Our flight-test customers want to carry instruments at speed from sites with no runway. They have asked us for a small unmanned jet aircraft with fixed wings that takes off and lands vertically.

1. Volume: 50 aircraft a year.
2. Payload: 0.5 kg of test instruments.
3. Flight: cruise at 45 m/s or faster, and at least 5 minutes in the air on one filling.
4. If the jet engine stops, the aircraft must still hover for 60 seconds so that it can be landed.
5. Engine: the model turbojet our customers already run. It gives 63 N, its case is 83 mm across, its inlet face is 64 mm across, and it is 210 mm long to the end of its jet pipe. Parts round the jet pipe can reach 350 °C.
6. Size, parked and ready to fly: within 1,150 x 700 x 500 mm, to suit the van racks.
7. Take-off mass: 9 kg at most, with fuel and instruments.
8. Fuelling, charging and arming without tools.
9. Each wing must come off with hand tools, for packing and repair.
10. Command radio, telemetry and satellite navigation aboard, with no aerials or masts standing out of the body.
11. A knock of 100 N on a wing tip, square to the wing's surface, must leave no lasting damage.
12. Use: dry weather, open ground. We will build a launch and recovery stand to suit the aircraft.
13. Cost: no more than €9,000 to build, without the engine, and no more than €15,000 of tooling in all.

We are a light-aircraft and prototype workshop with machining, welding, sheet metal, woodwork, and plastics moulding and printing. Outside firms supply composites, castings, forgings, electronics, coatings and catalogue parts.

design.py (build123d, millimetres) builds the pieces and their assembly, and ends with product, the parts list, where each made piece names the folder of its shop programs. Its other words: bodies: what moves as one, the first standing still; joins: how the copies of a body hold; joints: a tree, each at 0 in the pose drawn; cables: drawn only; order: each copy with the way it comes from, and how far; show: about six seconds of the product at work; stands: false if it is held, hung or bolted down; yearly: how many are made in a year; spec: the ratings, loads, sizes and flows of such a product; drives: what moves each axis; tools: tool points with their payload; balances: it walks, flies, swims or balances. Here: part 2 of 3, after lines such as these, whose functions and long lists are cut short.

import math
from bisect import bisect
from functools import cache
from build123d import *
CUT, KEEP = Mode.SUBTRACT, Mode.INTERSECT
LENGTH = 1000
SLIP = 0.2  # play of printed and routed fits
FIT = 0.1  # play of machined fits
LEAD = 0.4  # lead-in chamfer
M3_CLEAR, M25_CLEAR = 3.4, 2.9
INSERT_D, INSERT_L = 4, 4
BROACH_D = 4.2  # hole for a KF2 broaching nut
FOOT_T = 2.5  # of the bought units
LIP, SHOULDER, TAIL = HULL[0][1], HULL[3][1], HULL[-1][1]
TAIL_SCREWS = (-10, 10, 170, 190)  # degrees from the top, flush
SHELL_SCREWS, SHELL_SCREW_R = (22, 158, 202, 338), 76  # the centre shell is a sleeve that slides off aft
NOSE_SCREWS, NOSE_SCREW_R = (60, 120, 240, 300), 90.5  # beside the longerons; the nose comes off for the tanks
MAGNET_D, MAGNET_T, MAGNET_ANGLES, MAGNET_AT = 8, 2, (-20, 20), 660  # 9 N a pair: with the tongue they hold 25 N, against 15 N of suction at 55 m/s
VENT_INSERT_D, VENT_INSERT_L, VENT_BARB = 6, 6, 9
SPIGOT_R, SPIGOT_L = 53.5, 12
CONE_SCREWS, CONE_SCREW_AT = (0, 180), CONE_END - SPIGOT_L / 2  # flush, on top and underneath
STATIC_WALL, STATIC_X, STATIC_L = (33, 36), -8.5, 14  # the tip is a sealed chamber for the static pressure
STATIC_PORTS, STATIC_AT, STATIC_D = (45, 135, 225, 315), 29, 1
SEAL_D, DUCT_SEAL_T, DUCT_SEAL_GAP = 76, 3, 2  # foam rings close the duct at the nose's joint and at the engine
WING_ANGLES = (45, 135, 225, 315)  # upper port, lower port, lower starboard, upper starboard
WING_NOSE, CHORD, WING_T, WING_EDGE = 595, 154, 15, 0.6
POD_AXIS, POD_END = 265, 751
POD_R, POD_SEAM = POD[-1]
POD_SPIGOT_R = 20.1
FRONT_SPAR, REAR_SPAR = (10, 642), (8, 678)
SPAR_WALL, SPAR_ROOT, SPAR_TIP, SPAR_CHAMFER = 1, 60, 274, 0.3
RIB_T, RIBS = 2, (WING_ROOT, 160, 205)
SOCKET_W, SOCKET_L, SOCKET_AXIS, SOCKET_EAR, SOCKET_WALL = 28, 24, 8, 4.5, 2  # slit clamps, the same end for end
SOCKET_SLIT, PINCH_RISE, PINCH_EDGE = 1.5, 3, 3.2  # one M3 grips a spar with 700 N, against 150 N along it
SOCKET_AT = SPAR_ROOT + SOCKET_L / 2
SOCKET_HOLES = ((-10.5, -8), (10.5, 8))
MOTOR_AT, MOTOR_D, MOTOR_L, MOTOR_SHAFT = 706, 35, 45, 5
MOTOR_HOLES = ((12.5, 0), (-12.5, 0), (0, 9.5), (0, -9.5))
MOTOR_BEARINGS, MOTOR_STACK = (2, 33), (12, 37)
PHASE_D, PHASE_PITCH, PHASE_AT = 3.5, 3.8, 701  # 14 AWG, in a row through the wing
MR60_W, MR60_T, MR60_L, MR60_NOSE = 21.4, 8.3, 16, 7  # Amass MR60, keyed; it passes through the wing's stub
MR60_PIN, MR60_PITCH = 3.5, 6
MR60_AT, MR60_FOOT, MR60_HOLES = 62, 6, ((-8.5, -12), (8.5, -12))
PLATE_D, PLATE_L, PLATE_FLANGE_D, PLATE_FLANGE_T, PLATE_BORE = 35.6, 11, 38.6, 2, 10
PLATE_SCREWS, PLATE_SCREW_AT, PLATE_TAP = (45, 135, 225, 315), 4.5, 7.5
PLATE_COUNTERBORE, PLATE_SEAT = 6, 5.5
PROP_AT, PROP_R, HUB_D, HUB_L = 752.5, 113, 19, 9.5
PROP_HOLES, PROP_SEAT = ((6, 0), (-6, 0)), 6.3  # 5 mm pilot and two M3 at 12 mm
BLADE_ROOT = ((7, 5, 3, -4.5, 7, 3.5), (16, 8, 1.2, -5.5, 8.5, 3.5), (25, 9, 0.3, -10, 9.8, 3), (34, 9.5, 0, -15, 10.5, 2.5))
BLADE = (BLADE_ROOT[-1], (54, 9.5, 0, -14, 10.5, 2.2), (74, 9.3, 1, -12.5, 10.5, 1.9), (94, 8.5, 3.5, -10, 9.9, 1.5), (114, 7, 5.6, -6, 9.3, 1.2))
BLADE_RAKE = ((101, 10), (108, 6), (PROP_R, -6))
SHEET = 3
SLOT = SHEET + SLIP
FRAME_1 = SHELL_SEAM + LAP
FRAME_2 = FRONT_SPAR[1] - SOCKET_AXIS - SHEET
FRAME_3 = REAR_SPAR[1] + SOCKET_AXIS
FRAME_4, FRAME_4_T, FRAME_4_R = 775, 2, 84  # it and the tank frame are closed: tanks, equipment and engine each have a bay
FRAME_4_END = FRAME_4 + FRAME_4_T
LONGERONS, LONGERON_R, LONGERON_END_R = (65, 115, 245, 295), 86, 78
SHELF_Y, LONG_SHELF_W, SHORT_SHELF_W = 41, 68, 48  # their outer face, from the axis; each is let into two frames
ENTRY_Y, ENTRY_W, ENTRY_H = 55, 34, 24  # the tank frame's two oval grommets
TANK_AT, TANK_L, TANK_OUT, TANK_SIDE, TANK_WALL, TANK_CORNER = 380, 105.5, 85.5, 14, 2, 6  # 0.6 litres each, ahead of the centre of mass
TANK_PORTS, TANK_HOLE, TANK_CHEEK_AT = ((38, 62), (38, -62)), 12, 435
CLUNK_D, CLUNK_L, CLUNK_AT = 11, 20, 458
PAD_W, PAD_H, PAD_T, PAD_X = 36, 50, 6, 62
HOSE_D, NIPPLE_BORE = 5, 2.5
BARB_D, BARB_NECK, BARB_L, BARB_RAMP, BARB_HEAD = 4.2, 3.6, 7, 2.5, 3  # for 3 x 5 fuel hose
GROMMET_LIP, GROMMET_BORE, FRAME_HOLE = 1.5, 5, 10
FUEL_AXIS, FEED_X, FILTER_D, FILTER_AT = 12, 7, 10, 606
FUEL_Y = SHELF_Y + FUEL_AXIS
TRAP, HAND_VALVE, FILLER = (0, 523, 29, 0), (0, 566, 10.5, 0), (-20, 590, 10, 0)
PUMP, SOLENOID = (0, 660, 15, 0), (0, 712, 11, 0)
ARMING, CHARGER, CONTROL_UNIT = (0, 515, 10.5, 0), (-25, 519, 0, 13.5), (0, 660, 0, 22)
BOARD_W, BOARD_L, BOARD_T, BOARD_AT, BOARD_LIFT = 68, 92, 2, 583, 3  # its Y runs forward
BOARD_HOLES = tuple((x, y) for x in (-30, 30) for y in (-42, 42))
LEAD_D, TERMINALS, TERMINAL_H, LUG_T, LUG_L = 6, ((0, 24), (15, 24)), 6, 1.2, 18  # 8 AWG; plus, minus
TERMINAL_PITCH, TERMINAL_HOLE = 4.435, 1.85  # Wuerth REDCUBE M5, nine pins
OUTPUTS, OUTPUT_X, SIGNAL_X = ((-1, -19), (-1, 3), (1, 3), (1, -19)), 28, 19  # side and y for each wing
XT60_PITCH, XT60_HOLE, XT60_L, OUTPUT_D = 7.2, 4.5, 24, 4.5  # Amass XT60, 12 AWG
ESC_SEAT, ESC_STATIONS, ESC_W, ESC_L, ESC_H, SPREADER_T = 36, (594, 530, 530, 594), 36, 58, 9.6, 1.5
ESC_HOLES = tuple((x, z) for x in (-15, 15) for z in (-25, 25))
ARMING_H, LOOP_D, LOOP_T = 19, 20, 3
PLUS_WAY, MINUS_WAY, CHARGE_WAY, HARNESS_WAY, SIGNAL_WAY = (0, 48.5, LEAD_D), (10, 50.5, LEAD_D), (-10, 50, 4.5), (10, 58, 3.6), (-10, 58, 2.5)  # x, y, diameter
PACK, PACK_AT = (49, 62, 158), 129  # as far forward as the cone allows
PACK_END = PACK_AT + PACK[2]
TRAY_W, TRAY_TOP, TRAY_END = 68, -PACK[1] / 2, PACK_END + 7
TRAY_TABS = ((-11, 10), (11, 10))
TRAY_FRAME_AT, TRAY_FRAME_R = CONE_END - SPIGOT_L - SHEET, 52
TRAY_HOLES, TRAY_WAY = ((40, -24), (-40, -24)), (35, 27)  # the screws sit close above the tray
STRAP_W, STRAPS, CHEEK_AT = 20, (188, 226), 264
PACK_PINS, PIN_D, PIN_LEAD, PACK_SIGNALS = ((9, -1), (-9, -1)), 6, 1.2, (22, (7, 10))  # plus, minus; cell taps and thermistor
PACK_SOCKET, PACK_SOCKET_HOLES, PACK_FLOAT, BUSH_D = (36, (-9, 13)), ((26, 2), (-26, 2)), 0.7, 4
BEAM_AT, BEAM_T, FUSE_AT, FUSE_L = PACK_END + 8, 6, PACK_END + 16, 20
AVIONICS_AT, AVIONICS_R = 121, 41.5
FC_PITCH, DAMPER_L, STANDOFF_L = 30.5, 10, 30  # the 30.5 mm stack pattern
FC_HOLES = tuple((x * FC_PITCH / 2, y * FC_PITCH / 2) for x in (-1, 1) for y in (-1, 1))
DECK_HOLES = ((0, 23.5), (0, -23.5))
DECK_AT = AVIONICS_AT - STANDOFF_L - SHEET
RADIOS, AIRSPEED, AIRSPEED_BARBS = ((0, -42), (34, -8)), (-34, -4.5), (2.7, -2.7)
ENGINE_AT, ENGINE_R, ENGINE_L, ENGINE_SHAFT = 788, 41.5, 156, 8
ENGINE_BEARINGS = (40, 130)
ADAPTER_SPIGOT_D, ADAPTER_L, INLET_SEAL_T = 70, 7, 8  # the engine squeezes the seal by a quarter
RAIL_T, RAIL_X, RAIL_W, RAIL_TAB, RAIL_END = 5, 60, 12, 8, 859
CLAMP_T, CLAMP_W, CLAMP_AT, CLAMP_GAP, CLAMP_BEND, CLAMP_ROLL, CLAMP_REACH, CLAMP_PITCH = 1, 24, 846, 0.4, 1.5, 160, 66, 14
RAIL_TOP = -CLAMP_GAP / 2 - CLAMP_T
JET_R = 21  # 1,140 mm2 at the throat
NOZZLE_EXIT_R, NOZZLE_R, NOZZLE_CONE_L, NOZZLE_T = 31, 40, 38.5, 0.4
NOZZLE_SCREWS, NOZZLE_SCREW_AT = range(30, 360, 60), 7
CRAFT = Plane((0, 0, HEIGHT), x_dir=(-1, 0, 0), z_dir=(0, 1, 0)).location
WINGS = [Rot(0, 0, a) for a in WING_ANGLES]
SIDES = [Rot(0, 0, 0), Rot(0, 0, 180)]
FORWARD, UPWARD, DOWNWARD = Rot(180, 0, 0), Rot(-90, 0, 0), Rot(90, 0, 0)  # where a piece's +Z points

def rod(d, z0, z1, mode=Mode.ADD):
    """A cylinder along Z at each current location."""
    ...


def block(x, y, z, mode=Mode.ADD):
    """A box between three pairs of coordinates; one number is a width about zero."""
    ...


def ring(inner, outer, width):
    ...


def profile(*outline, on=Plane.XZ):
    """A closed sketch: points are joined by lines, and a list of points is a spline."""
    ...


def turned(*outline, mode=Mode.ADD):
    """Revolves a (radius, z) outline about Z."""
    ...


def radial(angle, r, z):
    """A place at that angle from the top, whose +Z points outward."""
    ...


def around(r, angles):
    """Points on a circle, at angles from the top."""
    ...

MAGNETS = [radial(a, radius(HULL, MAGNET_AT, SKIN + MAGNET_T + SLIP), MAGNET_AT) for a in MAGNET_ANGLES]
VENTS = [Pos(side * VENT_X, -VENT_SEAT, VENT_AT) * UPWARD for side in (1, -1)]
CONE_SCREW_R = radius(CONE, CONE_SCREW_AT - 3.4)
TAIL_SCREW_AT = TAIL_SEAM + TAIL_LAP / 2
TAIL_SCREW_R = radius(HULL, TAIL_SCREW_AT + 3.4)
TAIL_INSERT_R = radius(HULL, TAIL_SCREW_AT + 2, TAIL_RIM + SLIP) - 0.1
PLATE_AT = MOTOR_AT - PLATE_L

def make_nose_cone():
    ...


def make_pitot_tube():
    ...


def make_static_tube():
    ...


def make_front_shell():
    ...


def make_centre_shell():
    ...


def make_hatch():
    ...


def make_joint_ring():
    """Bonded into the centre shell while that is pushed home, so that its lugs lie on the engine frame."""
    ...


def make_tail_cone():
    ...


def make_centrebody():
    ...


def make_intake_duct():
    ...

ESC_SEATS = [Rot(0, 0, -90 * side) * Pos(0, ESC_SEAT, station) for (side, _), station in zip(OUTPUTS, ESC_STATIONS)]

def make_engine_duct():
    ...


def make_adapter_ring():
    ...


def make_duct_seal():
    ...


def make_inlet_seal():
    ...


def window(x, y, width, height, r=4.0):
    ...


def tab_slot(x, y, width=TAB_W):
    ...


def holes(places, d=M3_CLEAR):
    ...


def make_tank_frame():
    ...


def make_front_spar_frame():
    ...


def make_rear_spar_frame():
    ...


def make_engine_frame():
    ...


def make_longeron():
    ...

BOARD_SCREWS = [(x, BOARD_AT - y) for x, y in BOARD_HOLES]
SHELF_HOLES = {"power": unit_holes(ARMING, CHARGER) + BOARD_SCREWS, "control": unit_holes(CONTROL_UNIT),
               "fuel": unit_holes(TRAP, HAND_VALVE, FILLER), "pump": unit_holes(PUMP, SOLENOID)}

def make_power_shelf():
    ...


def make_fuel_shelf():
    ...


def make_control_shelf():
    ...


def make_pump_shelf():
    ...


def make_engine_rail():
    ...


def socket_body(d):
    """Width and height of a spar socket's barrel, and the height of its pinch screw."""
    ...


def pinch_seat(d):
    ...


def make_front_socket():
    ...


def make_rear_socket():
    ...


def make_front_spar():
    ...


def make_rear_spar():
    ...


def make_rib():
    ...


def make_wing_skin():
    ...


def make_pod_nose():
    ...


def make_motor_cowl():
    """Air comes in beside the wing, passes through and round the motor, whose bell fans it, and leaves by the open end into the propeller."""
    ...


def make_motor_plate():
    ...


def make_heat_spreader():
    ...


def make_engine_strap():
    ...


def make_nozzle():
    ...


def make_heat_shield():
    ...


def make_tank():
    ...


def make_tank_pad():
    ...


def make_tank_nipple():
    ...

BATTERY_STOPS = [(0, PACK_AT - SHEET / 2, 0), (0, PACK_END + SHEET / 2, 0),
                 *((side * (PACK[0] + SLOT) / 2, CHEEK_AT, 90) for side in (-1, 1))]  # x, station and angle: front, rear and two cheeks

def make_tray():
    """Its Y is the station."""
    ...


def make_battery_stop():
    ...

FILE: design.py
def make_tray_frame():
    """A fork round the pack, by which the tray is screwed to the centrebody."""
    half, floor = PACK[0] / 2 + FIT, TRAY_TOP - SHEET
    with BuildPart() as part:
        with BuildSketch():
            Circle(TRAY_FRAME_R)
            with Locations((0, floor)):
                Rectangle(2 * half, 100, align=(Align.CENTER, Align.MIN), mode=CUT)
            holes([(side * half, floor + SLOT / 2) for side in (-1, 1)], SLOT)
            holes(TRAY_HOLES)
            for side in (-1, 1):  # open notches: the harness and its plugs stay behind when the tray is drawn
                with Locations(Pos(side * TRAY_WAY[0], TRAY_WAY[1]) * Rot(0, 0, 90 - side * 60) * Pos(6, 0)):
                    SlotCenterToCenter(12, 9, mode=CUT)
        extrude(amount=SHEET)
    return part.part


def make_avionics_plate():
    with BuildPart() as part:
        with BuildSketch():
            Circle(AVIONICS_R)
            holes([*FC_HOLES, *DECK_HOLES])
            for side in (-1, 1):  # for leads and hoses
                window(side * AVIONICS_R, 0, 28, 26)
            holes([(0, 0)], 26)
            for x, width in TRAY_TABS:
                tab_slot(x, TRAY_TOP - SHEET / 2, width)
        extrude(amount=SHEET)
    return part.part


def make_aerial_deck():
    with BuildPart() as part:
        with BuildSketch():
            RectangleRounded(36, 58, 12)
            holes(DECK_HOLES)
        extrude(amount=SHEET)
    return part.part


POWER_PLUGS = [Pos(side * OUTPUT_X, y) * Rot(0, 0, -90) for side, y in OUTPUTS]


def make_power_board():
    with BuildPart() as part:
        with BuildSketch():
            RectangleRounded(BOARD_W, BOARD_L, 3)
            holes(BOARD_HOLES, 3.2)
            with Locations(*POWER_PLUGS):
                holes([(-XT60_PITCH / 2, 0), (XT60_PITCH / 2, 0)], XT60_HOLE)
            with Locations(*TERMINALS), GridLocations(TERMINAL_PITCH, TERMINAL_PITCH, 3, 3):
                Circle(TERMINAL_HOLE / 2, mode=CUT)
        extrude(amount=BOARD_T)
    return part.part


# ---------------------------------------------------------------- bought: motors, propellers, turbojet

def make_motor_stator():
    with BuildPart() as part:
        rod(MOTOR_D, 0, 6)
        rod(14, 6, MOTOR_BEARINGS[1] + 5)
        block(9, (-MOTOR_D / 2, -12), (0, 8.5))  # wire outlet
        with BuildSketch(Plane.XY.offset(MOTOR_STACK[0])):  # laminations, 28 x 25, twelve teeth
            Circle(14)
            Circle(13, mode=CUT)
            with PolarLocations(13.5, 12, 15):
                Rectangle(3, 1.6, mode=CUT)
            with PolarLocations(10, 12):
                Rectangle(6.6, 1.8)
        extrude(amount=MOTOR_STACK[1] - MOTOR_STACK[0])
        rod(9.6, 0, MOTOR_L, CUT)
        rod(11, 0, MOTOR_BEARINGS[0] + 5, CUT)
        rod(11, MOTOR_BEARINGS[1], MOTOR_L, CUT)
        with Locations(*MOTOR_HOLES):
            rod(3, 0, 6, CUT)
        with PolarLocations(13, 4, 45):
            rod(5, 0, 6, CUT)
    return part.part


def make_motor_winding():
    with BuildPart() as part:
        with PolarLocations(10.4, 12):
            block(4.4, 4, (MOTOR_STACK[0] - 2, MOTOR_STACK[1] + 2))
            block(5, 1.8, MOTOR_STACK, CUT)
        turned((7.2, 8.8), (12.6, 8.8), (12.6, 10.2), (7.2, 10.2))
    return part.part


def make_motor_rotor():
    face, top = PROP_AT - MOTOR_AT, MOTOR_BEARINGS[1] + 5
    with BuildPart() as part:
        turned((0, 0.4), (MOTOR_SHAFT / 2, 0.4), (MOTOR_SHAFT / 2, 1.3), (4.5, 1.3), (4.5, 1.9), (3.4, 1.9), (3.4, MOTOR_BEARINGS[0]),  # E-clip and shim
               (MOTOR_SHAFT / 2, MOTOR_BEARINGS[0]), (MOTOR_SHAFT / 2, top), (3.4, top), (3.4, 38.6), (7.8, 39.2), (9, 41.5), (16.3, 42), (16.3, 9.5),
               (MOTOR_D / 2, 9.5), (MOTOR_D / 2, MOTOR_L - 1), (MOTOR_D / 2 - 1, MOTOR_L), (9, MOTOR_L), (9, face),
               (MOTOR_SHAFT / 2, face), (MOTOR_SHAFT / 2, face + HUB_L - LEAD), (MOTOR_SHAFT / 2 - LEAD, face + HUB_L), (0, face + HUB_L))
        with PolarLocations(15.4, 14):
            block(2, 5, MOTOR_STACK)  # magnets
        with PolarLocations(12.8, 6, 30):
            rod(5.5, 40, MOTOR_L, CUT)
        with Locations(*PROP_HOLES):
            rod(3, face - 6.5, face, CUT)
    return part.part


def make_motor_bearing_outer():
    return ring(7.3, 11, 5)  # 685


def make_motor_bearing_inner():
    return ring(MOTOR_SHAFT, 6.9, 5)


def blade_section(r, nose_y, nose_z, tail_y, tail_z, thickness):
    nose, tail = Vector(nose_y, nose_z), Vector(tail_y, tail_z)
    way = (tail - nose).normalized()
    at = lambda share, lift: tuple(nose + (tail - nose) * share + Vector(-way.Y, way.X) * lift * thickness)[:2]
    return profile([at(0, 0), at(0.1, 0.48), at(0.35, 0.72), at(0.7, 0.47), at(1, 0)], [at(1, 0), at(0.6, -0.16), at(0.2, -0.28), at(0, 0)], on=Plane.YZ.offset(r))


def make_propeller_ccw():
    with BuildPart() as blade:
        loft([blade_section(*row) for row in BLADE_ROOT])
        loft([blade_section(*row) for row in BLADE])
        extrude(profile(*BLADE_RAKE, (PROP_R, -20), (PROP_R + 5, -20), (PROP_R + 5, 10), on=Plane.XY), HUB_L + 2, dir=(0, 0, 1), mode=CUT)
    with BuildPart() as part:
        turned((0, 0), (HUB_D / 2 - LEAD, 0), (HUB_D / 2, LEAD), (HUB_D / 2, HUB_L - LEAD), (HUB_D / 2 - LEAD, HUB_L), (0, HUB_L))
        with Locations(*SIDES):
            add(blade.part)
        rod(MOTOR_SHAFT + 0.05, 0, HUB_L, CUT)
        with Locations(*[(x, y, HUB_L) for x, y in PROP_HOLES]):
            CounterBoreHole(1.6, 2.85, HUB_L - PROP_SEAT, HUB_L)
    return part.part


def make_propeller_cw():
    with BuildPart() as part:
        add(mirror(make_propeller_ccw(), Plane.XZ, mode=Mode.PRIVATE))
    return part.part


def make_turbine_case():
    spigot, end = NOZZLE_R - NOZZLE_T - 0.25, LENGTH - ENGINE_AT
    with BuildPart() as part:
        turned((32, 0), (ENGINE_R - 1, 0), (ENGINE_R, 1), (ENGINE_R, ENGINE_L), (spigot, ENGINE_L), (spigot, ENGINE_L + 14),
               (32.1, ENGINE_L + 14), (JET_R + 0.6, end - 2), (JET_R, end - 2), (31.5, ENGINE_L + 14), (30, ENGINE_L), (30, 134), (32, 134), (32, 152), (ENGINE_R - 0.8, 152), (ENGINE_R - 0.8, 34), (30, 34),
               [(30, 34), (23.5, 28), (21, 18)], [(21, 18), (23.5, 7), (32, 0)])  # inlet, casing, jet pipe
        turned((8, 39), (37, 39), (37, 43), (11, 46), (11, 128), (20, 134), (20, 144), (8, 144))  # diffuser plate, shaft tunnel, vane hub
        with PolarLocations(34.5, 12):
            with Locations(Rot(0, 0, 50)):
                block(7, 1, (33, 40))  # diffuser vanes
        with PolarLocations(25, 13):
            with Locations(Pos(0, 0, 139) * Rot(40, 0, 0)):
                block(12, 1, 10)  # guide vanes
        turned((0, 158), (20, 158), (20, 172), [(20, 172), (16, 195), (6, end - 4)], (0, end - 2))  # exhaust cone
        turned((0, -40), [(0.1, -40), (8, -35), (11, -24)], (11, 2), (6, 7), (0, 7))  # starter
        with PolarLocations(0, 3, 90):
            block((8, 30), 2, (1, 5))
            block((18, 36), 1, (160, 168))
        for side in (-1, 1):  # beads beside the strap
            z = CLAMP_AT - ENGINE_AT + side * (CLAMP_W / 2 + SLIP)
            turned((ENGINE_R - 0.4, z), (ENGINE_R + 1, z), (ENGINE_R + 1, z + side), (ENGINE_R - 0.4, z + side * 3))
        block(14, (ENGINE_R - 1, ENGINE_R + 9), (18, 32))  # socket
        block(8, (-ENGINE_R - 9, -ENGINE_R + 1), (24, 32))  # fuel union
        with Locations(*[radial(a, spigot, ENGINE_L + NOZZLE_SCREW_AT) for a in NOZZLE_SCREWS]):
            rod(2.5, -5.5, 1, CUT)
    return part.part


def make_turbine_combustor():
    with BuildPart() as part:
        turned((15, 54), (36, 54), (36, 122), (32, 134), (31.3, 134), (35.3, 122), (35.3, 54.7), (15.7, 54.7), (15.7, 122), (20, 133.5), (19.3, 133.5), (15, 122))
        for d, z in ((2.5, 68), (3.5, 86), (6, 108)):
            with Locations(*[radial(a, 36, z) for a in range(0, 360, 36)]):
                rod(d, -2, 1, CUT)
    return part.part


def make_turbine_rotor():
    shaft, front, rear = ENGINE_SHAFT / 2, ENGINE_BEARINGS[0], ENGINE_BEARINGS[1] + 5
    with BuildPart() as vane:
        extrude(profile((4, 15), (20.3, 15), (20.3, 19), (22.6, 28.5), (28.5, 34.7), (28.5, 37.5), (4, 37.5)), 0.4, both=True)
    with BuildPart() as part:
        turned((0, 8), (3, 8), (5.5, 14), [(5.5, 14), (9, 27), (17, 34.5), (29, 37)], (29, 38.3), (5.2, 38.3), (5.2, front), (shaft, front),  # compressor
               (shaft, front + 5), (5.2, front + 5), (5.2, rear - 5), (shaft, rear - 5), (shaft, rear), (5.2, rear), (5.2, 145.5),
               (20, 147), (20, 154), (5, 155), (5, 157), (0, 157))  # shaft, turbine disc
        with PolarLocations(0, 10):
            add(vane.part)
        with PolarLocations(24, 19):
            with Locations(Pos(0, 0, 150.5) * Rot(-40, 0, 0)):
                block(10, 0.9, 7.5)
    return part.part


def make_turbine_bearing_outer():
    return ring(11, 16, 5)  # 688, hybrid ceramic


def make_turbine_bearing_inner():
    return ring(ENGINE_SHAFT, 10.6, 5)


# ---------------------------------------------------------------- bought: electrics and fuel units

def unit_foot(unit, across):
    """The foot of a unit, which stands on y = 0, with an ear for each of its two M3."""
    _, _, dx, dz = unit
    block(2 * dx + 7 if dx else across, (0, FOOT_T), 2 * dz + 7 if dz else across)
    with Locations(*[Pos(way * dx, 0, way * dz) * UPWARD for way in (-1, 1)]):
        rod(M3_CLEAR, 0, FOOT_T, CUT)


def case(x, y, z, r=1.5):
    """A unit's box, with round edges."""
    with BuildPart() as part:
        block(x, y, z)
        fillet(part.edges(), r)
    return part.part


def make_motor_controller():
    with BuildPart() as part:
        block(ESC_W, (0, 1.6), ESC_L)
        add(case(24, (0.1, ESC_H), ESC_L - 2))
        with Locations(*[Pos(x, 0, z) * UPWARD for x, z in ESC_HOLES]):
            rod(2.4, 0, 2, CUT)
    return part.part


def mr60_nose(play=0.0):
    """The three contacts' shroud, whose one square end is the key."""
    length, width = MR60_W - 3 + play, MR60_T - 2.4 + play
    with BuildPart() as part:
        with BuildSketch(Plane.XZ):
            SlotOverall(length, width, rotation=90)
            Rectangle(width, length / 2, align=(Align.CENTER, Align.MIN))
        extrude(amount=MR60_NOSE)
    return part.part


MR60_PINS = [Pos(0, -MR60_NOSE, k * MR60_PITCH) * UPWARD for k in (-1, 0, 1)]


def make_motor_plug():
    with BuildPart() as part:
        with BuildSketch(Plane.XZ):
            SlotOverall(MR60_W, MR60_T, rotation=90)
        extrude(amount=-MR60_L)
        add(mr60_nose())
        with Locations(*MR60_PINS):
            rod(MR60_PIN, 0, MR60_NOSE, CUT)
    return part.part


def make_motor_socket():
    foot = FRAME_3 + SHEET - PHASE_AT
    with BuildPart() as part:
        block(MR60_T, (-MR60_L, 0), (foot, MR60_W / 2))
        block(24, (-MR60_L, -8), (foot, foot + MR60_FOOT))
        add(mr60_nose(SLIP), mode=CUT)
        with Locations(*MR60_PINS):
            rod(MR60_PIN + 0.04, 0, MR60_NOSE - 1)  # slit and sprung
        with Locations(*MR60_HOLES):
            rod(3, foot, foot + MR60_FOOT, CUT)
    return part.part


def make_lead_terminal():
    with BuildPart() as part:
        block(12, 12, (0, TERMINAL_H))
        rod(5, 0.5, TERMINAL_H, CUT)
        with GridLocations(TERMINAL_PITCH, TERMINAL_PITCH, 3, 3):
            block(1.1, 1.1, (-BOARD_T - 0.5, 0))
    return part.part


def make_lead_lug():
    with BuildPart() as part:
        rod(10, 0, LUG_T)
        block(7, (0, 8), (0, LUG_T))
        with Locations(Pos(0, 0, 3) * UPWARD):
            rod(7, 7, LUG_L)
        rod(5.3, 0, LUG_T, CUT)
    return part.part


def make_board_standoff():
    return ring(3.2, 6, BOARD_LIFT)


def make_power_plug():
    with BuildPart() as part:
        with BuildSketch() as body:
            Rectangle(15.5, 8)
            chamfer(body.vertices().group_by(Axis.X)[0], 2.5)  # the key
        extrude(amount=XT60_L)
        with GridLocations(XT60_PITCH, 0, 2, 1):
            rod(XT60_HOLE - 0.2, -BOARD_T - 1, 0)
    return part.part


def make_flight_battery():
    """Its live contacts are sockets, sunk in the case."""
    with BuildPart() as part:
        add(case(PACK[0], PACK[1], (0, PACK[2]), 2))
        with Locations(*[(x, y, PACK[2]) for x, y in PACK_PINS]):
            CounterSinkHole(PIN_D / 2, PIN_D / 2 + 0.8, 13, 90)
        block(*PACK_SIGNALS, (PACK[2] - 6, PACK[2]), CUT)
    return part.part


def make_battery_strap():
    with BuildPart() as part:
        for t, mode in ((1, Mode.ADD), (0, CUT)):
            block(PACK[0] + 2 * t, (TRAY_TOP - SHEET - t, TRAY_TOP + PACK[1] + t), STRAP_W - 1, mode)
    return part.part


def make_battery_socket():
    """It floats by 0.7 on two bushes; pins and sockets lead in by 2."""
    face, beam, back = 0.5, BEAM_AT - PACK_END, FUSE_AT - PACK_END
    with BuildPart() as pin:
        turned((0, -12), (PIN_D / 2 - PIN_LEAD, -12), (PIN_D / 2, -9), (PIN_D / 2, face), (0, face))
    with BuildPart() as part:
        block(*PACK_SOCKET, (face, back))
        block(64, (-4, 8), (beam - 3, beam))
        block(*PACK_SIGNALS, (-5, face))
        with Locations(*PACK_PINS):
            add(pin.part)
        with Locations(PACK_PINS[0]):
            rod(6, back, back + 10)  # stud for the fuse
        with Locations(*PACK_SOCKET_HOLES):
            rod(BUSH_D + 2 * PACK_FLOAT, 0, beam, CUT)
    return part.part


def make_battery_socket_bush():
    with BuildPart() as part:
        turned((1.6, 0), (BUSH_D / 2, 0), (BUSH_D / 2, 3.1), (4, 3.1), (4, 4), (1.6, 4))
    return part.part


def make_main_fuse():
    with BuildPart() as part:
        add(case(17, 15, (0, FUSE_L)))
        rod(6, 0, 12, CUT)
    return part.part


ARMING_PINS = [Pos(0, 0, z) * UPWARD for z in (-5.5, 5.5)]


def make_arming_socket():
    with BuildPart() as part:
        add(case(13, (0, ARMING_H), 26, 1))
        unit_foot(ARMING, 12)
        with Locations(*ARMING_PINS):
            rod(6, ARMING_H - 9, ARMING_H, CUT)
    return part.part


def make_arming_plug():
    """A finger hooks its loop, or a hooked rod through the opening in the top hatch."""
    with BuildPart() as part:
        add(case(11, (0, 6), 22, 1))
        with Locations(Pos(-LOOP_T / 2, 6 + LOOP_D / 2) * Rot(0, 90, 0)):
            add(ring(LOOP_D, LOOP_D + 2 * LOOP_T, LOOP_T))
        with Locations(*ARMING_PINS):
            rod(6, -9, 0)
    return part.part


def make_charge_socket():
    with BuildPart() as part:
        add(case(14, (0, 14), 19, 1))
        unit_foot(CHARGER, 10)
        block(10, (6, 14), 15, CUT)
    return part.part


def make_engine_control_unit():
    with BuildPart() as part:
        add(case(36, (0, 20), 36))
        unit_foot(CONTROL_UNIT, 12)
    return part.part


def make_flight_controller():
    with BuildPart() as part:
        with BuildSketch():
            RectangleRounded(38, 38, 3)
            holes(FC_HOLES, 3.2)
        extrude(amount=1.6)
        block(20, 20, (1.6, 5))
        block(38, 12, (1.6, 6))  # JST GH sockets on all four edges
        block(12, 38, (1.6, 6))
    return part.part


def make_damper():
    return ring(3, 6, DAMPER_L)


def make_standoff():
    with BuildPart() as part:
        with BuildSketch():
            RegularPolygon(5.5 / 2, 6, major_radius=False)
        extrude(amount=STANDOFF_L)
        rod(3, 0, 8, CUT)
        rod(3, STANDOFF_L - 8, STANDOFF_L, CUT)
    return part.part


def make_satellite_receiver():
    with BuildPart() as part:
        rod(36, 0, 12)
        fillet(part.edges().group_by(Axis.Z)[-1], 3)
    return part.part


def make_command_receiver():
    return case(24, 13, (0, 6), 1)


def make_telemetry_radio():
    return case(30, 14, (0, 7), 1)


def make_airspeed_sensor():
    with BuildPart() as part:
        add(case(14, 16, (0, 7), 1))
        with Locations(*[(0, y) for y in AIRSPEED_BARBS]):  # pitot and static
            rod(2.4, 7, 11)
    return part.part


def barbs(places, start, end):
    with Locations(*places):
        rod(BARB_NECK, start, end)


TRAP_REACH, VALVE_REACH, FILTER_REACH, PUMP_REACH, SOLENOID_REACH = 24, 14, 16.5, 22, 11  # to the tips of their barbs


def make_bubble_trap():
    with BuildPart() as part:
        with Locations(Pos(0, 21) * Rot(0, 90, 0)):
            rod(38, -24, 24)
        fillet(part.edges().filter_by(GeomType.CIRCLE), 1.5)
        block(44, (0, 6), 12)
        unit_foot(TRAP, 12)
        barbs([(side * FEED_X, FUEL_AXIS) for side in (-1, 1)], -TRAP_REACH, 0)
        barbs([(unit[0], FUEL_AXIS) for unit in (HAND_VALVE, FILLER)], 0, TRAP_REACH)
    return part.part


def make_hand_valve():
    top = FUEL_AXIS + 6
    with BuildPart() as part:
        add(case(13, (0, top), 18))
        unit_foot(HAND_VALVE, 12)
        barbs([(0, FUEL_AXIS)], -VALVE_REACH, VALVE_REACH)
        block(4, (top, top + 12), 4)
        add(case(5, (top + 11, top + 19), (-5, 17), 1))  # lever, open; it swings clear both ways
    return part.part


def make_filler_valve():
    with BuildPart() as part:
        add(case(13, (0, FUEL_AXIS + 6), 18))
        unit_foot(FILLER, 12)
        barbs([(0, FUEL_AXIS)], -VALVE_REACH, 0)
        with Locations(Pos(0, FUEL_AXIS, 0) * UPWARD):
            rod(9, 0, 14)
            rod(4, 6, 14, CUT)
    return part.part


def make_fuel_filter():
    with BuildPart() as part:
        rod(FILTER_D, -11.5, 11.5)
        barbs([(0, 0)], -FILTER_REACH, FILTER_REACH)
    return part.part


def make_filter_clip():
    with BuildPart() as part:
        block(12, (0, 2), 12)
        block(4, (2, FUEL_AXIS), 12)
        with Locations((0, FUEL_AXIS)):
            rod(FILTER_D + 2.4, -6, 6)
            rod(FILTER_D, -6, 6, CUT)
            block(FILTER_D - 1, (0, FILTER_D), 12, CUT)
    return part.part


def make_fuel_pump():
    with BuildPart() as part:
        with Locations((0, FUEL_AXIS)):
            rod(22, -18, 18)
        unit_foot(PUMP, 20)
        barbs([(0, FUEL_AXIS)], -PUMP_REACH, PUMP_REACH)
    return part.part


def make_fuel_solenoid():
    with BuildPart() as part:
        add(case(14, (0, 19), 14, 1))
        unit_foot(SOLENOID, 10)
        barbs([(0, FUEL_AXIS)], -SOLENOID_REACH, SOLENOID_REACH)
    return part.part


def make_clunk():
    with BuildPart() as part:
        rod(CLUNK_D, 0, CLUNK_L)
        fillet(part.edges().filter_by(GeomType.CIRCLE), 2)
        barbs([(0, 0)], -BARB_L, 0)
    return part.part


def make_vent_elbow():
    with BuildPart() as part:
        rod(5, -4.5, 0)
        rod(8, 0, VENT_BARB + 4)
        with Locations(Pos(0, 0, VENT_BARB) * UPWARD):
            rod(BARB_NECK, 0, 4 + BARB_L)
            rod(NIPPLE_BORE, 0, 4 + BARB_L, CUT)
        rod(NIPPLE_BORE, -4.5, VENT_BARB + 1.5, CUT)
    return part.part


def rubber_grommet(bore, hole, wall):
    back, r = 2 * GROMMET_LIP + wall, hole / 2
    with BuildPart() as part:
        turned((bore / 2, 0), (r + 1.5, 0), (r + 1.5, GROMMET_LIP), (r, GROMMET_LIP), (r, back - GROMMET_LIP), (r + 0.8, back - GROMMET_LIP), (r - 0.2, back), (bore / 2, back))
    return part.part


def make_grommet():
    return rubber_grommet(GROMMET_BORE, TANK_HOLE, TANK_WALL)


def make_frame_grommet():
    return rubber_grommet(HOSE_D, FRAME_HOLE, FRAME_4_T)


def entry_grommet(ways):
    """An oval grommet in the tank frame, slit to each of its holes."""
    with BuildPart() as part:
        for start, length, grow in ((0, GROMMET_LIP, 2), (GROMMET_LIP, SHEET, 0), (GROMMET_LIP + SHEET, GROMMET_LIP, 1.6)):
            with BuildSketch(Plane.XY.offset(start)):
                SlotOverall(ENTRY_W + grow, ENTRY_H + grow)
                for x, y, d in ways:
                    holes([(x, y - ENTRY_Y)], d)
            extrude(amount=length)
    return part.part


def make_cable_grommet():
    return entry_grommet([PLUS_WAY, MINUS_WAY, CHARGE_WAY, HARNESS_WAY, SIGNAL_WAY])


def make_hose_grommet():
    return entry_grommet([(side * FEED_X, FUEL_Y, HOSE_D) for side in (-1, 1)])


# ---------------------------------------------------------------- standard parts

def screw(d, length, head, key):
    """head: its outline from the axis to the shank."""
    top = head[0][1]
    with BuildPart() as part:
        turned(*head, (d / 2, 0.35 - length), (d / 2 - 0.35, -length), (0, -length))
        with BuildSketch(Plane.XY.offset(top)):
            RegularPolygon(key / 2, 6, major_radius=False)
        extrude(amount=-0.4 * d, mode=CUT)
    return part.part


def cap_screw(length):
    return screw(3, length, [(0, 3), (2.5, 3), (2.75, 2.7), (2.75, 0), (1.5, 0)], 2.5)  # ISO 4762 M3


def button_screw(d, length):
    return screw(d, length, [(0, 0.55 * d), (0.45 * d, 0.55 * d), (0.78 * d, 0.33 * d), (0.95 * d, 0.08 * d), (0.95 * d, 0), (d / 2, 0)], 0.63 * d)  # ISO 7380


def sunk_screw(d, length):
    return screw(d, length, [(0, 0), (1.12 * d, 0), (d / 2, -0.62 * d)], 0.63 * d)  # ISO 10642


def make_tapping_screw():
    with BuildPart() as part:
        turned((0, 1.8), (1.4, 1.8), (2.1, 1), (2.1, 0), (1.1, 0), (1.1, -7.7), (0.2, -9.5), (0, -9.5))
    return part.part


def insert_of(bore, outside, length):
    with BuildPart() as part:
        rod(outside, -length, 0)
        rod(bore, -length, 0, CUT)
    return part.part


def make_lock_nut():
    with BuildPart() as part:
        with BuildSketch():
            RegularPolygon(5.5 / 2, 6, major_radius=False)
        extrude(amount=2.4)
        rod(5, 2.4, 4)
        rod(3, 0, 4, CUT)
    return part.part


def make_washer():
    return ring(3.2, 7, 0.5)


def make_broaching_nut():
    with BuildPart() as part:
        rod(5.6, 0, 1.5)
        rod(BROACH_D, -1.5, 0)  # its knurl, which cuts into the hole, is left off
        rod(3, -1.5, 1.5, CUT)
    return part.part


def make_magnet():
    with BuildPart() as part:
        rod(MAGNET_D, 0, MAGNET_T)
    return part.part


# ---------------------------------------------------------------- places

def lying(y, station, x=0.0):
    """A flat piece whose Y runs aft, with its upper face at y."""
    return Pos(x, y, station) * DOWNWARD


def standing(side, unit, height=0.0):
    """A unit on the outer face of a shelf."""
    return side * Pos(unit[0], SHELF_Y + height, unit[1])


TOP, BELLY = SIDES
PODS = [wing * Pos(0, POD_AXIS) for wing in WINGS]
HUBS = [Pos(x, y) for x, y in around(POD_AXIS, WING_ANGLES)]
ESCS = [seat * Pos(0, SPREADER_T) for seat in ESC_SEATS]
MR60S = [wing * Pos(0, MR60_AT, PHASE_AT) for wing in WINGS]
# Each socket is turned so that its pinch screw faces a hatch
FRONT_SOCKETS = [wing * Pos(0, SOCKET_AT, FRAME_2 + SHEET) * Rot(0, 0, 180 * k) for k, wing in enumerate(WINGS)]
REAR_SOCKETS = [wing * Pos(0, SOCKET_AT, FRAME_3) * Rot(0, 180, 180 * (k + 1)) for k, wing in enumerate(WINGS)]
PINCHES = [place * pinch_seat(spar[0]) for pair in zip(FRONT_SOCKETS, REAR_SOCKETS) for place, spar in zip(pair, (FRONT_SPAR, REAR_SPAR))]
PORTS = [side * Pos(x, y, TANK_AT - GROMMET_LIP) for side in SIDES for x, y in TANK_PORTS]
CLUNK_X, CLUNK_R = TANK_SIDE + TANK_WALL + CLUNK_D / 2, TANK_OUT - TANK_WALL - CLUNK_D / 2 - FIT  # it lies in the tank's lowest corner
CLUNK = Vector(CLUNK_X, -math.sqrt(CLUNK_R ** 2 - CLUNK_X ** 2))
BOLTS = [Pos(x, 0, CLAMP_AT + z / 2) for x in (-RAIL_X, RAIL_X) for z in (-CLAMP_PITCH, CLAMP_PITCH)]
SHELF_SIDES = {"power": TOP, "control": TOP, "fuel": BELLY, "pump": BELLY}
SHELF_NUTS = [SHELF_SIDES[name] * Pos(x, SHELF_Y - SHEET, z) * DOWNWARD for name, places in SHELF_HOLES.items() for x, z in places]
UNIT_SCREWS = [SHELF_SIDES[name] * Pos(x, SHELF_Y + FOOT_T, z) * UPWARD for name, places in SHELF_HOLES.items() for x, z in places if (x, z) not in BOARD_SCREWS]
BOARD = Pos(0, SHELF_Y + BOARD_LIFT, BOARD_AT) * UPWARD
BOARD_TOP = BOARD * Pos(0, 0, BOARD_T)
ENGINE = Pos(0, 0, ENGINE_AT)
FC_AT = AVIONICS_AT - DAMPER_L

if __name__ == "__main__":
    cap_8, cap_10, cap_12, cap_14 = (cap_screw(length) for length in (8, 10, 12, 14))
    button_6, button_8, button_10, button_m25, button_m5 = button_screw(3, 6), button_screw(3, 8), button_screw(3, 10), button_screw(2.5, 5), button_screw(5, 6)
    sunk_8, sunk_m25, tapping, magnet = sunk_screw(3, 8), sunk_screw(2.5, 8), make_tapping_screw(), make_magnet()
    insert, vent_insert = insert_of(3, INSERT_D, INSERT_L), insert_of(5, VENT_INSERT_D, VENT_INSERT_L)
    hatch, longeron, rail, strap, rib, standoff = make_hatch(), make_longeron(), make_engine_rail(), make_engine_strap(), make_rib(), make_standoff()
    front_socket, rear_socket, front_spar, rear_spar = make_front_socket(), make_rear_socket(), make_front_spar(), make_rear_spar()

    wing_skin, pod_nose, cowl, motor_plate = make_wing_skin(), make_pod_nose(), make_motor_cowl(), make_motor_plate()
    stator, winding, rotor = make_motor_stator(), make_motor_winding(), make_motor_rotor()
    motor_outer, motor_inner, turbine_outer, turbine_inner = make_motor_bearing_outer(), make_motor_bearing_inner(), make_turbine_bearing_outer(), make_turbine_bearing_inner()
    propeller_ccw, propeller_cw = make_propeller_ccw(), make_propeller_cw()
    spreader, controller, motor_plug, motor_socket = make_heat_spreader(), make_motor_controller(), make_motor_plug(), make_motor_socket()
    power_plug, spacer, terminal, lug = make_power_plug(), make_board_standoff(), make_lead_terminal(), make_lead_lug()
    tank, pad, grommet, nipple, clunk, elbow = make_tank(), make_tank_pad(), make_grommet(), make_tank_nipple(), make_clunk(), make_vent_elbow()
    band, stop, bush, damper, frame_grommet = make_battery_strap(), make_battery_stop(), make_battery_socket_bush(), make_damper(), make_frame_grommet()
    washer, lock_nut, broaching_nut = make_washer(), make_lock_nut(), make_broaching_nut()
    assembly = Compound(children=[
        CRAFT * make_centre_shell(),  # Centre shell-1
        CRAFT * make_front_shell(),  # Front shell-1
        CRAFT * make_tail_cone(),  # Tail cone-1
        CRAFT * make_joint_ring(),  # Joint ring-1
        CRAFT * make_nose_cone(),  # Nose cone-1
        CRAFT * make_pitot_tube(),  # Pitot tube-1
        CRAFT * Pos(STATIC_X, 0, STATIC_AT + 2) * make_static_tube(),  # Static tube-1
        CRAFT * make_centrebody(),  # Centrebody-1
        CRAFT * make_intake_duct(),  # Intake duct-1
        CRAFT * make_engine_duct(),  # Engine duct-1
        CRAFT * Pos(0, 0, FRAME_1 - DUCT_SEAL_T) * make_duct_seal(),  # Duct seal-1
        *[CRAFT * side * hatch for side in SIDES],  # Hatch
        *[CRAFT * side * place * magnet for side in SIDES for place in MAGNETS],  # Hatch magnet
        *[CRAFT * side * place * Pos(0, 0, -MAGNET_T) * magnet for side in SIDES for place in MAGNETS],  # Shell magnet
        *[CRAFT * radial(a, SPIGOT_R, CONE_SCREW_AT) * insert for a in CONE_SCREWS],  # Cone insert
        *[CRAFT * radial(a, CONE_SCREW_R, CONE_SCREW_AT) * sunk_8 for a in CONE_SCREWS],  # Cone screw
        *[CRAFT * Pos(x, y, FRAME_1) * insert for x, y in around(NOSE_SCREW_R, NOSE_SCREWS)],  # Nose insert
        *[CRAFT * Pos(x, y, FRAME_1 + SHEET) * cap_8 for x, y in around(NOSE_SCREW_R, NOSE_SCREWS)],  # Nose screw
        *[CRAFT * radial(a, TAIL_INSERT_R, TAIL_SCREW_AT) * insert for a in TAIL_SCREWS],  # Tail insert
        *[CRAFT * radial(a, TAIL_SCREW_R, TAIL_SCREW_AT) * sunk_8 for a in TAIL_SCREWS],  # Tail screw
        CRAFT * Pos(0, 0, FRAME_1) * make_tank_frame(),  # Tank frame-1
        CRAFT * Pos(0, 0, FRAME_2) * make_front_spar_frame(),  # Front spar frame-1
        CRAFT * Pos(0, 0, FRAME_3) * make_rear_spar_frame(),  # Rear spar frame-1
        CRAFT * Pos(0, 0, FRAME_4) * make_engine_frame(),  # Engine frame-1
        CRAFT * TOP * Pos(0, ENTRY_Y, FRAME_1 - GROMMET_LIP) * make_cable_grommet(),  # Cable grommet-1
        CRAFT * BELLY * Pos(0, ENTRY_Y, FRAME_1 - GROMMET_LIP) * make_hose_grommet(),  # Hose grommet-1
        *[CRAFT * side * Pos(0, FUEL_Y, FRAME_4 - GROMMET_LIP) * frame_grommet for side in SIDES],  # Frame grommet
        *[CRAFT * Pos(x, y, FRAME_4) * FORWARD * broaching_nut for x, y in around(SHELL_SCREW_R, SHELL_SCREWS)],  # Shell nut
        *[CRAFT * Pos(x, y, FRAME_4_END + SHEET) * button_8 for x, y in around(SHELL_SCREW_R, SHELL_SCREWS)],  # Shell screw
        *[CRAFT * Rot(0, 0, a + 90) * lying(SHEET / 2, FRAME_1) * longeron for a in LONGERONS],  # Longeron
        CRAFT * TOP * lying(SHELF_Y, 0) * make_power_shelf(),  # Power shelf-1
        CRAFT * TOP * lying(SHELF_Y, 0) * make_control_shelf(),  # Control shelf-1
        CRAFT * BELLY * lying(SHELF_Y, 0) * make_fuel_shelf(),  # Fuel shelf-1
        CRAFT * BELLY * lying(SHELF_Y, 0) * make_pump_shelf(),  # Pump shelf-1
        *[CRAFT * place * broaching_nut for place in SHELF_NUTS],  # Shelf nut
        *[CRAFT * place * button_8 for place in UNIT_SCREWS],  # Shelf screw
        *[CRAFT * place * front_socket for place in FRONT_SOCKETS],  # Front socket
        *[CRAFT * place * rear_socket for place in REAR_SOCKETS],  # Rear socket
        *[CRAFT * place * Pos(x, y, -SHEET) * FORWARD * cap_8 for place in FRONT_SOCKETS + REAR_SOCKETS for x, y in SOCKET_HOLES],  # Socket screw
        *[CRAFT * place * cap_12 for place in PINCHES],  # Spar screw
        *[CRAFT * wing * Pos(0, SPAR_ROOT, FRONT_SPAR[1]) * UPWARD * front_spar for wing in WINGS],  # Front spar
        *[CRAFT * wing * Pos(0, SPAR_ROOT, REAR_SPAR[1]) * UPWARD * rear_spar for wing in WINGS],  # Rear spar
        *[CRAFT * wing * lying(span + RIB_T, WING_NOSE) * rib for wing in WINGS for span in RIBS],  # Rib
        *[CRAFT * wing * wing_skin for wing in WINGS],  # Wing skin
        *[CRAFT * pod * pod_nose for pod in PODS],  # Pod nose
        *[CRAFT * pod * Pos(0, 0, POD_SEAM) * cowl for pod in PODS],  # Motor cowl
        *[CRAFT * pod * Pos(0, 0, PLATE_AT) * motor_plate for pod in PODS],  # Motor plate
        *[CRAFT * pod * radial(a, POD_SPIGOT_R - 0.2, PLATE_AT + PLATE_SCREW_AT) * sunk_m25 for pod in PODS for a in PLATE_SCREWS],  # Pod screw
        *[CRAFT * pod * Pos(x, y, PLATE_AT + PLATE_SEAT) * FORWARD * cap_10 for pod in PODS for x, y in MOTOR_HOLES],  # Motor screw
        *[CRAFT * pod * Pos(0, 0, MOTOR_AT) * stator for pod in PODS],  # Motor stator
        *[CRAFT * pod * Pos(0, 0, MOTOR_AT) * winding for pod in PODS],  # Motor winding
        *[CRAFT * hub * Pos(0, 0, MOTOR_AT) * rotor for hub in HUBS],  # Motor rotor
        *[CRAFT * hub * Pos(0, 0, MOTOR_AT + z) * motor_outer for hub in HUBS for z in MOTOR_BEARINGS],  # Motor bearing outer
        *[CRAFT * hub * Pos(0, 0, MOTOR_AT + z) * motor_inner for hub in HUBS for z in MOTOR_BEARINGS],  # Motor bearing inner
        *[CRAFT * hub * Pos(0, 0, PROP_AT) * propeller_ccw for hub in HUBS[0::2]],  # Propeller CCW
        *[CRAFT * hub * Pos(0, 0, PROP_AT) * propeller_cw for hub in HUBS[1::2]],  # Propeller CW
        *[CRAFT * hub * Pos(x, y, PROP_AT + PROP_SEAT) * cap_12 for hub in HUBS for x, y in PROP_HOLES],  # Propeller screw
        *[CRAFT * place * DOWNWARD * spreader for place in ESCS],  # Heat spreader
        *[CRAFT * place * controller for place in ESCS],  # Motor controller
        *[CRAFT * place * Pos(x, 1.6, z) * UPWARD * tapping for place in ESCS for x, z in ESC_HOLES],  # Controller screw
        *[CRAFT * place * motor_socket for place in MR60S],  # Motor socket
        *[CRAFT * wing * Pos(x, MR60_AT + y, FRAME_3) * FORWARD * button_8 for wing in WINGS for x, y in MR60_HOLES],  # Motor socket screw
        *[CRAFT * place * motor_plug for place in MR60S],  # Motor plug
        CRAFT * BOARD * make_power_board(),  # Power board-1
        *[CRAFT * BOARD_TOP * place * power_plug for place in POWER_PLUGS],  # Power plug
        *[CRAFT * BOARD * Pos(x, y, -BOARD_LIFT) * spacer for x, y in BOARD_HOLES],  # Board standoff
        *[CRAFT * BOARD_TOP * Pos(x, y) * button_10 for x, y in BOARD_HOLES],  # Board screw
        *[CRAFT * BOARD_TOP * Pos(x, y) * terminal for x, y in TERMINALS],  # Lead terminal
        *[CRAFT * BOARD_TOP * Pos(x, y, TERMINAL_H) * lug for x, y in TERMINALS],  # Lead lug
        *[CRAFT * BOARD_TOP * Pos(x, y, TERMINAL_H + LUG_T) * button_m5 for x, y in TERMINALS],  # Terminal screw
        CRAFT * standing(TOP, ARMING) * make_arming_socket(),  # Arming socket-1
        CRAFT * standing(TOP, ARMING, ARMING_H) * make_arming_plug(),  # Arming plug-1
        CRAFT * standing(TOP, CHARGER) * make_charge_socket(),  # Charge socket-1
        CRAFT * standing(TOP, CONTROL_UNIT) * make_engine_control_unit(),  # Engine control unit-1
        CRAFT * standing(BELLY, TRAP) * make_bubble_trap(),  # Bubble trap-1
        CRAFT * standing(BELLY, HAND_VALVE) * make_hand_valve(),  # Hand valve-1
        CRAFT * standing(BELLY, FILLER) * make_filler_valve(),  # Filler valve-1
        CRAFT * standing(BELLY, PUMP) * make_fuel_pump(),  # Fuel pump-1
        CRAFT * standing(BELLY, SOLENOID) * make_fuel_solenoid(),  # Fuel solenoid-1
        CRAFT * standing(BELLY, (0, FILTER_AT)) * make_filter_clip(),  # Filter clip-1
        CRAFT * standing(BELLY, (0, FILTER_AT), FUEL_AXIS) * make_fuel_filter(),  # Fuel filter-1
        *[CRAFT * side * Pos(0, 0, TANK_AT) * tank for side in SIDES],  # Tank
        *[CRAFT * side * Pos(PAD_X, 0, FRAME_1 - PAD_T) * pad for side in SIDES],  # Tank pad
        *[CRAFT * port * grommet for port in PORTS],  # Grommet
        *[CRAFT * port * nipple for port in PORTS],  # Tank nipple
        *[CRAFT * Pos(side * CLUNK.X, CLUNK.Y, CLUNK_AT) * clunk for side in (1, -1)],  # Clunk
        *[CRAFT * place * vent_insert for place in VENTS],  # Vent insert
        *[CRAFT * place * elbow for place in VENTS],  # Vent elbow
        CRAFT * Pos(0, 0, FRAME_4) * make_adapter_ring(),  # Adapter ring-1
        CRAFT * Pos(0, 0, FRAME_4 + ADAPTER_L) * make_inlet_seal(),  # Inlet seal-1
        *[CRAFT * lying(RAIL_TOP, FRAME_3 + SHEET, x) * rail for x in (-RAIL_X, RAIL_X)],  # Engine rail
        *[CRAFT * side * Pos(0, 0, CLAMP_AT) * strap for side in SIDES],  # Engine strap
        *[CRAFT * Pos(0, -RAIL_TOP) * place * UPWARD * cap_14 for place in BOLTS],  # Strap bolt
        *[CRAFT * Pos(0, RAIL_TOP - RAIL_T) * place * DOWNWARD * washer for place in BOLTS],  # Strap washer
        *[CRAFT * Pos(0, RAIL_TOP - RAIL_T - 0.5) * place * DOWNWARD * lock_nut for place in BOLTS],  # Strap nut
        CRAFT * ENGINE * make_turbine_case(),  # Turbine case-1
        CRAFT * ENGINE * make_turbine_combustor(),  # Turbine combustor-1
        CRAFT * ENGINE * make_turbine_rotor(),  # Turbine rotor-1
        *[CRAFT * ENGINE * Pos(0, 0, z) * turbine_outer for z in ENGINE_BEARINGS],  # Turbine bearing outer
        *[CRAFT * ENGINE * Pos(0, 0, z) * turbine_inner for z in ENGINE_BEARINGS],  # Turbine bearing inner
        CRAFT * Pos(0, 0, LENGTH) * Rot(0, 180, 0) * make_nozzle(),  # Nozzle-1
        *[CRAFT * radial(a, NOZZLE_R, ENGINE_AT + ENGINE_L + NOZZLE_SCREW_AT) * button_m25 for a in NOZZLE_SCREWS],  # Nozzle screw
        CRAFT * Pos(0, 0, TAIL) * FORWARD * make_heat_shield(),  # Heat shield-1
        CRAFT * lying(TRAY_TOP, 0) * make_tray(),  # Tray-1
        CRAFT * Pos(0, 0, TRAY_FRAME_AT) * make_tray_frame(),  # Tray frame-1
        *[CRAFT * Pos(x, TRAY_TOP, z) * Rot(0, angle, 0) * Pos(0, 0, -SHEET / 2) * stop for x, z, angle in BATTERY_STOPS],  # Battery stop
        CRAFT * Pos(0, 0, PACK_AT) * make_flight_battery(),  # Flight battery-1
        *[CRAFT * Pos(0, 0, z) * band for z in STRAPS],  # Battery strap
        CRAFT * Pos(0, 0, PACK_END) * make_battery_socket(),  # Battery socket-1
        CRAFT * Pos(*PACK_PINS[0], FUSE_AT) * make_main_fuse(),  # Main fuse-1
        *[CRAFT * Pos(x, y, BEAM_AT) * FORWARD * insert for x, y in PACK_SOCKET_HOLES],  # Battery socket insert
        *[CRAFT * Pos(x, y, BEAM_AT) * FORWARD * bush for x, y in PACK_SOCKET_HOLES],  # Battery socket bush
        *[CRAFT * Pos(x, y, BEAM_AT - 4) * FORWARD * button_8 for x, y in PACK_SOCKET_HOLES],  # Battery socket screw
        CRAFT * Pos(0, 0, AVIONICS_AT) * make_avionics_plate(),  # Avionics plate-1
        *[CRAFT * Pos(x, y, TRAY_FRAME_AT + SHEET) * FORWARD * insert for x, y in TRAY_HOLES],  # Tray insert
        *[CRAFT * Pos(x, y, TRAY_FRAME_AT) * FORWARD * button_8 for x, y in TRAY_HOLES],  # Tray screw
        *[CRAFT * Pos(x, y, FC_AT) * damper for x, y in FC_HOLES],  # Damper
        CRAFT * Pos(0, 0, FC_AT) * FORWARD * make_flight_controller(),  # Flight controller-1
        *[CRAFT * Pos(x, y, AVIONICS_AT + SHEET) * button_6 for x, y in FC_HOLES],  # Damper screw
        *[CRAFT * Pos(x, y, FC_AT - 1.6) * FORWARD * button_6 for x, y in FC_HOLES],  # Damper screw
        *[CRAFT * Pos(x, y, DECK_AT + SHEET) * standoff for x, y in DECK_HOLES],  # Deck standoff
        CRAFT * Pos(0, 0, DECK_AT) * make_aerial_deck(),  # Aerial deck-1
        *[CRAFT * Pos(x, y, AVIONICS_AT + SHEET) * button_8 for x, y in DECK_HOLES],  # Deck screw
        *[CRAFT * Pos(x, y, DECK_AT) * FORWARD * button_8 for x, y in DECK_HOLES],  # Deck screw
        CRAFT * Pos(0, 0, DECK_AT) * FORWARD * make_satellite_receiver(),  # Satellite receiver-1
        CRAFT * Pos(*RADIOS[0], TRAY_FRAME_AT) * FORWARD * make_telemetry_radio(),  # Telemetry radio-1
        CRAFT * Pos(*RADIOS[1], TRAY_FRAME_AT) * FORWARD * Rot(0, 0, 90) * make_command_receiver(),  # Command receiver-1
        CRAFT * Pos(*AIRSPEED, TRAY_FRAME_AT) * FORWARD * make_airspeed_sensor(),  # Airspeed sensor-1
    ])


# ---------------------------------------------------------------- the product

def point(place, *xyz):
    """A point of a place in the aircraft, as it stands in the room."""
    return [round(v, 3) for v in (CRAFT * place * Pos(*xyz)).position]


def way(place, *xyz):
    return [round(a - b, 6) for a, b in zip((CRAFT * place * Pos(*xyz)).position, (CRAFT * place).position)]


AFT, FORE, UP, DOWN = way(TOP, 0, 0, 1), way(TOP, 0, 0, -1), way(TOP, 0, 1, 0), way(TOP, 0, -1, 0)


def outward(place, angle=0):
    return way(place * Rot(0, 0, angle), 0, 1, 0)


def named(piece, *numbers):
    return [f"{piece}-{n}" for n in numbers or (1,)]


def share(piece, k, each):
    """The copies of a piece that belong to wing or side k."""
    return named(piece, *range(each * k + 1, each * (k + 1) + 1))


def every(piece, count):
    return share(piece, 0, count)


def put(copies, start=None, travel=30, **words):
    return {"put": [copies] if isinstance(copies, str) else copies, **({"from": start, "travel": travel} if start else {}), **words}


def built(name, steps, start, travel):
    """A group that is built on the bench, and then put in."""
    return [{"group": name, "steps": steps}, put("@" + name, start, travel)]


def cable(d, colour, corners, place=TOP):
    """A lead or hose through its corners, which are rounded to a good three diameters."""
    corners = [Vector(point(place, *c)) for c in corners]
    ways = [(b - a).normalized() for a, b in zip(corners, corners[1:])]
    through = [(corners[0], ways[0])]
    for corner, before, after in zip(corners[1:], ways, ways[1:]):
        reach = 3.3 * d * math.tan(math.radians(before.get_angle(after)) / 2)
        through += [(corner - before * reach, before), (corner + after * reach, after)]
    through.append((corners[-1], ways[-1]))
    return {"d": d, "finish": colour, "through": [["frame", [round(v, 2) for v in p], [round(v, 4) for v in w]] for p, w in through]}


def thread(d, pitch, place, depth, male=False):
    """A tapped hole, or a stud, that goes down a place's Z."""
    return {"male": male, "d": d, "pitch": pitch, "from": list(place.position), "to": list((place * Pos(0, 0, -depth)).position)}


def socket_threads(d):
    beyond = pinch_seat(d) * Pos(0, 0, -(socket_body(d)[0] + SOCKET_SLIT) / 2)
    return [*(thread(3, 0.5, Pos(x, y, SOCKET_EAR), SOCKET_EAR) for x, y in SOCKET_HOLES), thread(3, 0.5, beyond, (socket_body(d)[0] - SOCKET_SLIT) / 2)]


def made(material, finish, **words):
    return {"material": material, "finish": finish, **words}


def bought(name, material, finish, grams, **words):
    return {"bought": name, "material": material, "finish": finish, "grams": grams, **words}


CARBON, LAMINATE, BLACK = "#2b2d33 paint", "#303235 plastic", "black plastic"
RED, DARK, YELLOW, GREY, HOSE = "red rubber", "black rubber", "#d9a514 rubber", "grey rubber", "#e3d96a plastic"
MOTOR = "brushless outrunner motor 3546, 700 rpm/V, 29.6 V 1100 W, with two 685 bearings"
TURBINE = "model turbojet engine 63 N, 165000 rpm, 83 mm, with starter motor and two 688 ceramic bearings"
PHENOLIC, ALUMINIUM = "phenolic laminate", "aluminium 6061-T6"
FOUR = range(4)

MADE = {
    **{name: made("PA12", CARBON) for name in ("Centre shell", "Front shell", "Tail cone", "Nose cone", "Centrebody", "Hatch", "Wing skin", "Pod nose", "Motor cowl")},
    **{name: made("PA12", BLACK) for name in ("Intake duct", "Engine duct", "Joint ring")},
    **{name: made(PHENOLIC, LAMINATE) for name in ("Tank frame", "Front spar frame", "Rear spar frame", "Engine frame", "Longeron", "Power shelf", "Fuel shelf",
                                                   "Control shelf", "Pump shelf", "Tray", "Tray frame", "Battery stop", "Avionics plate", "Aerial deck")},
    **{name: made("aluminium 7075-T6", "aluminium") for name in ("Front spar", "Rear spar")},  # 210 MPa in bending under 100 N on a pod
    **{name: made(ALUMINIUM, "aluminium") for name in ("Adapter ring", "Engine rail")},
    "Front socket": made(ALUMINIUM, "aluminium", threads=socket_threads(FRONT_SPAR[0])),
    "Rear socket": made(ALUMINIUM, "aluminium", threads=socket_threads(REAR_SPAR[0])),
    "Motor plate": made(ALUMINIUM, "aluminium", threads=[thread(2.5, 0.45, radial(a, PLATE_D / 2, PLATE_SCREW_AT), PLATE_TAP) for a in PLATE_SCREWS]),
    "Heat spreader": made("aluminium 5052-H32", "aluminium"),
    "Heat shield": made("aluminium 5052-H32", CARBON, inside="aluminium"),
    "Rib": made("plywood", "plywood"),
    "Engine strap": made("stainless steel 304", "stainless steel"),
    "Nozzle": made("stainless steel 304", "gold"),
    "Pitot tube": made("stainless steel 304", CARBON),
    "Static tube": made("stainless steel 304", "stainless steel"),
    "Tank": made("HDPE", "#e8e4d4 plastic"),
    **{name: made("foam", "dark grey plastic") for name in ("Tank pad", "Duct seal", "Inlet seal")},
    "Tank nipple": made("brass C360", "brass"),
    "Power board": made("FR4", "green plastic"),
}

# Screws into metal take thread locker; the strap bolts have nylon-insert nuts
STANDARD = {
    "ISO4762 M3x8": ("Socket screw", "Nose screw"), "ISO4762 M3x10": ("Motor screw",), "ISO4762 M3x12": ("Propeller screw", "Spar screw"), "ISO4762 M3x14": ("Strap bolt",),
    "ISO7380 M3x6": ("Damper screw",), "ISO7380 M3x10": ("Board screw",), "ISO7380 M2.5x5": ("Nozzle screw",), "ISO7380 M5x6": ("Terminal screw",),
    "ISO7380 M3x8": ("Shelf screw", "Battery socket screw", "Tray screw", "Deck screw", "Shell screw", "Motor socket screw"),
    "ISO10642 M3x8": ("Cone screw", "Tail screw"), "ISO10642 M2.5x8": ("Pod screw",), "TAPPING 2.2x9.5": ("Controller screw",),
    "INSERT M3x4": ("Cone insert", "Nose insert", "Tail insert", "Battery socket insert", "Tray insert"), "INSERT M5x6": ("Vent insert",),
    "ISO10511 M3": ("Strap nut",), "ISO7089 M3": ("Strap washer",), "MAGNET 8x2": ("Hatch magnet", "Shell magnet"),
}
BLACKENED = ("Cone screw", "Tail screw", "Propeller screw")
BROACHING_NUT = bought("broaching nut KF2 M3, for laminate", "steel", "steel", 0.3, threads=[thread(3, 0.5, Pos(0, 0, 1.5), 3)])

BOUGHT = {
    **{name: {"bought": size, **({"finish": "blackened steel"} if name in BLACKENED else {})} for size, names in STANDARD.items() for name in names},
    "Motor stator": bought(MOTOR, "aluminium", "#3c3f45 paint", 63, threads=[thread(3, 0.5, Pos(x, y) * FORWARD, 6) for x, y in MOTOR_HOLES]),
    "Motor winding": bought(MOTOR, "copper", "copper", 36),
    "Motor rotor": bought(MOTOR, "steel", "blackened steel", 68, threads=[thread(3, 0.5, Pos(x, y, PROP_AT - MOTOR_AT), 6.5) for x, y in PROP_HOLES]),
    "Motor bearing outer": bought(MOTOR, "steel", "steel", 1.3),
    "Motor bearing inner": bought(MOTOR, "steel", "steel", 0.7),
    "Propeller CCW": bought("carbon propeller 9 x 8, anticlockwise", "carbon composite", "#a9a4b2 paint", 13),
    "Propeller CW": bought("carbon propeller 9 x 8, clockwise", "carbon composite", "#a9a4b2 paint", 13),
    "Turbine case": bought(TURBINE, "stainless steel", "stainless steel", 560,
                           threads=[thread(2.5, 0.45, radial(a, NOZZLE_R - NOZZLE_T, ENGINE_L + NOZZLE_SCREW_AT), 5.5) for a in NOZZLE_SCREWS]),
    "Turbine combustor": bought(TURBINE, "stainless steel", "#7d6a58 paint", 95),
    "Turbine rotor": bought(TURBINE, "steel", "steel", 170),
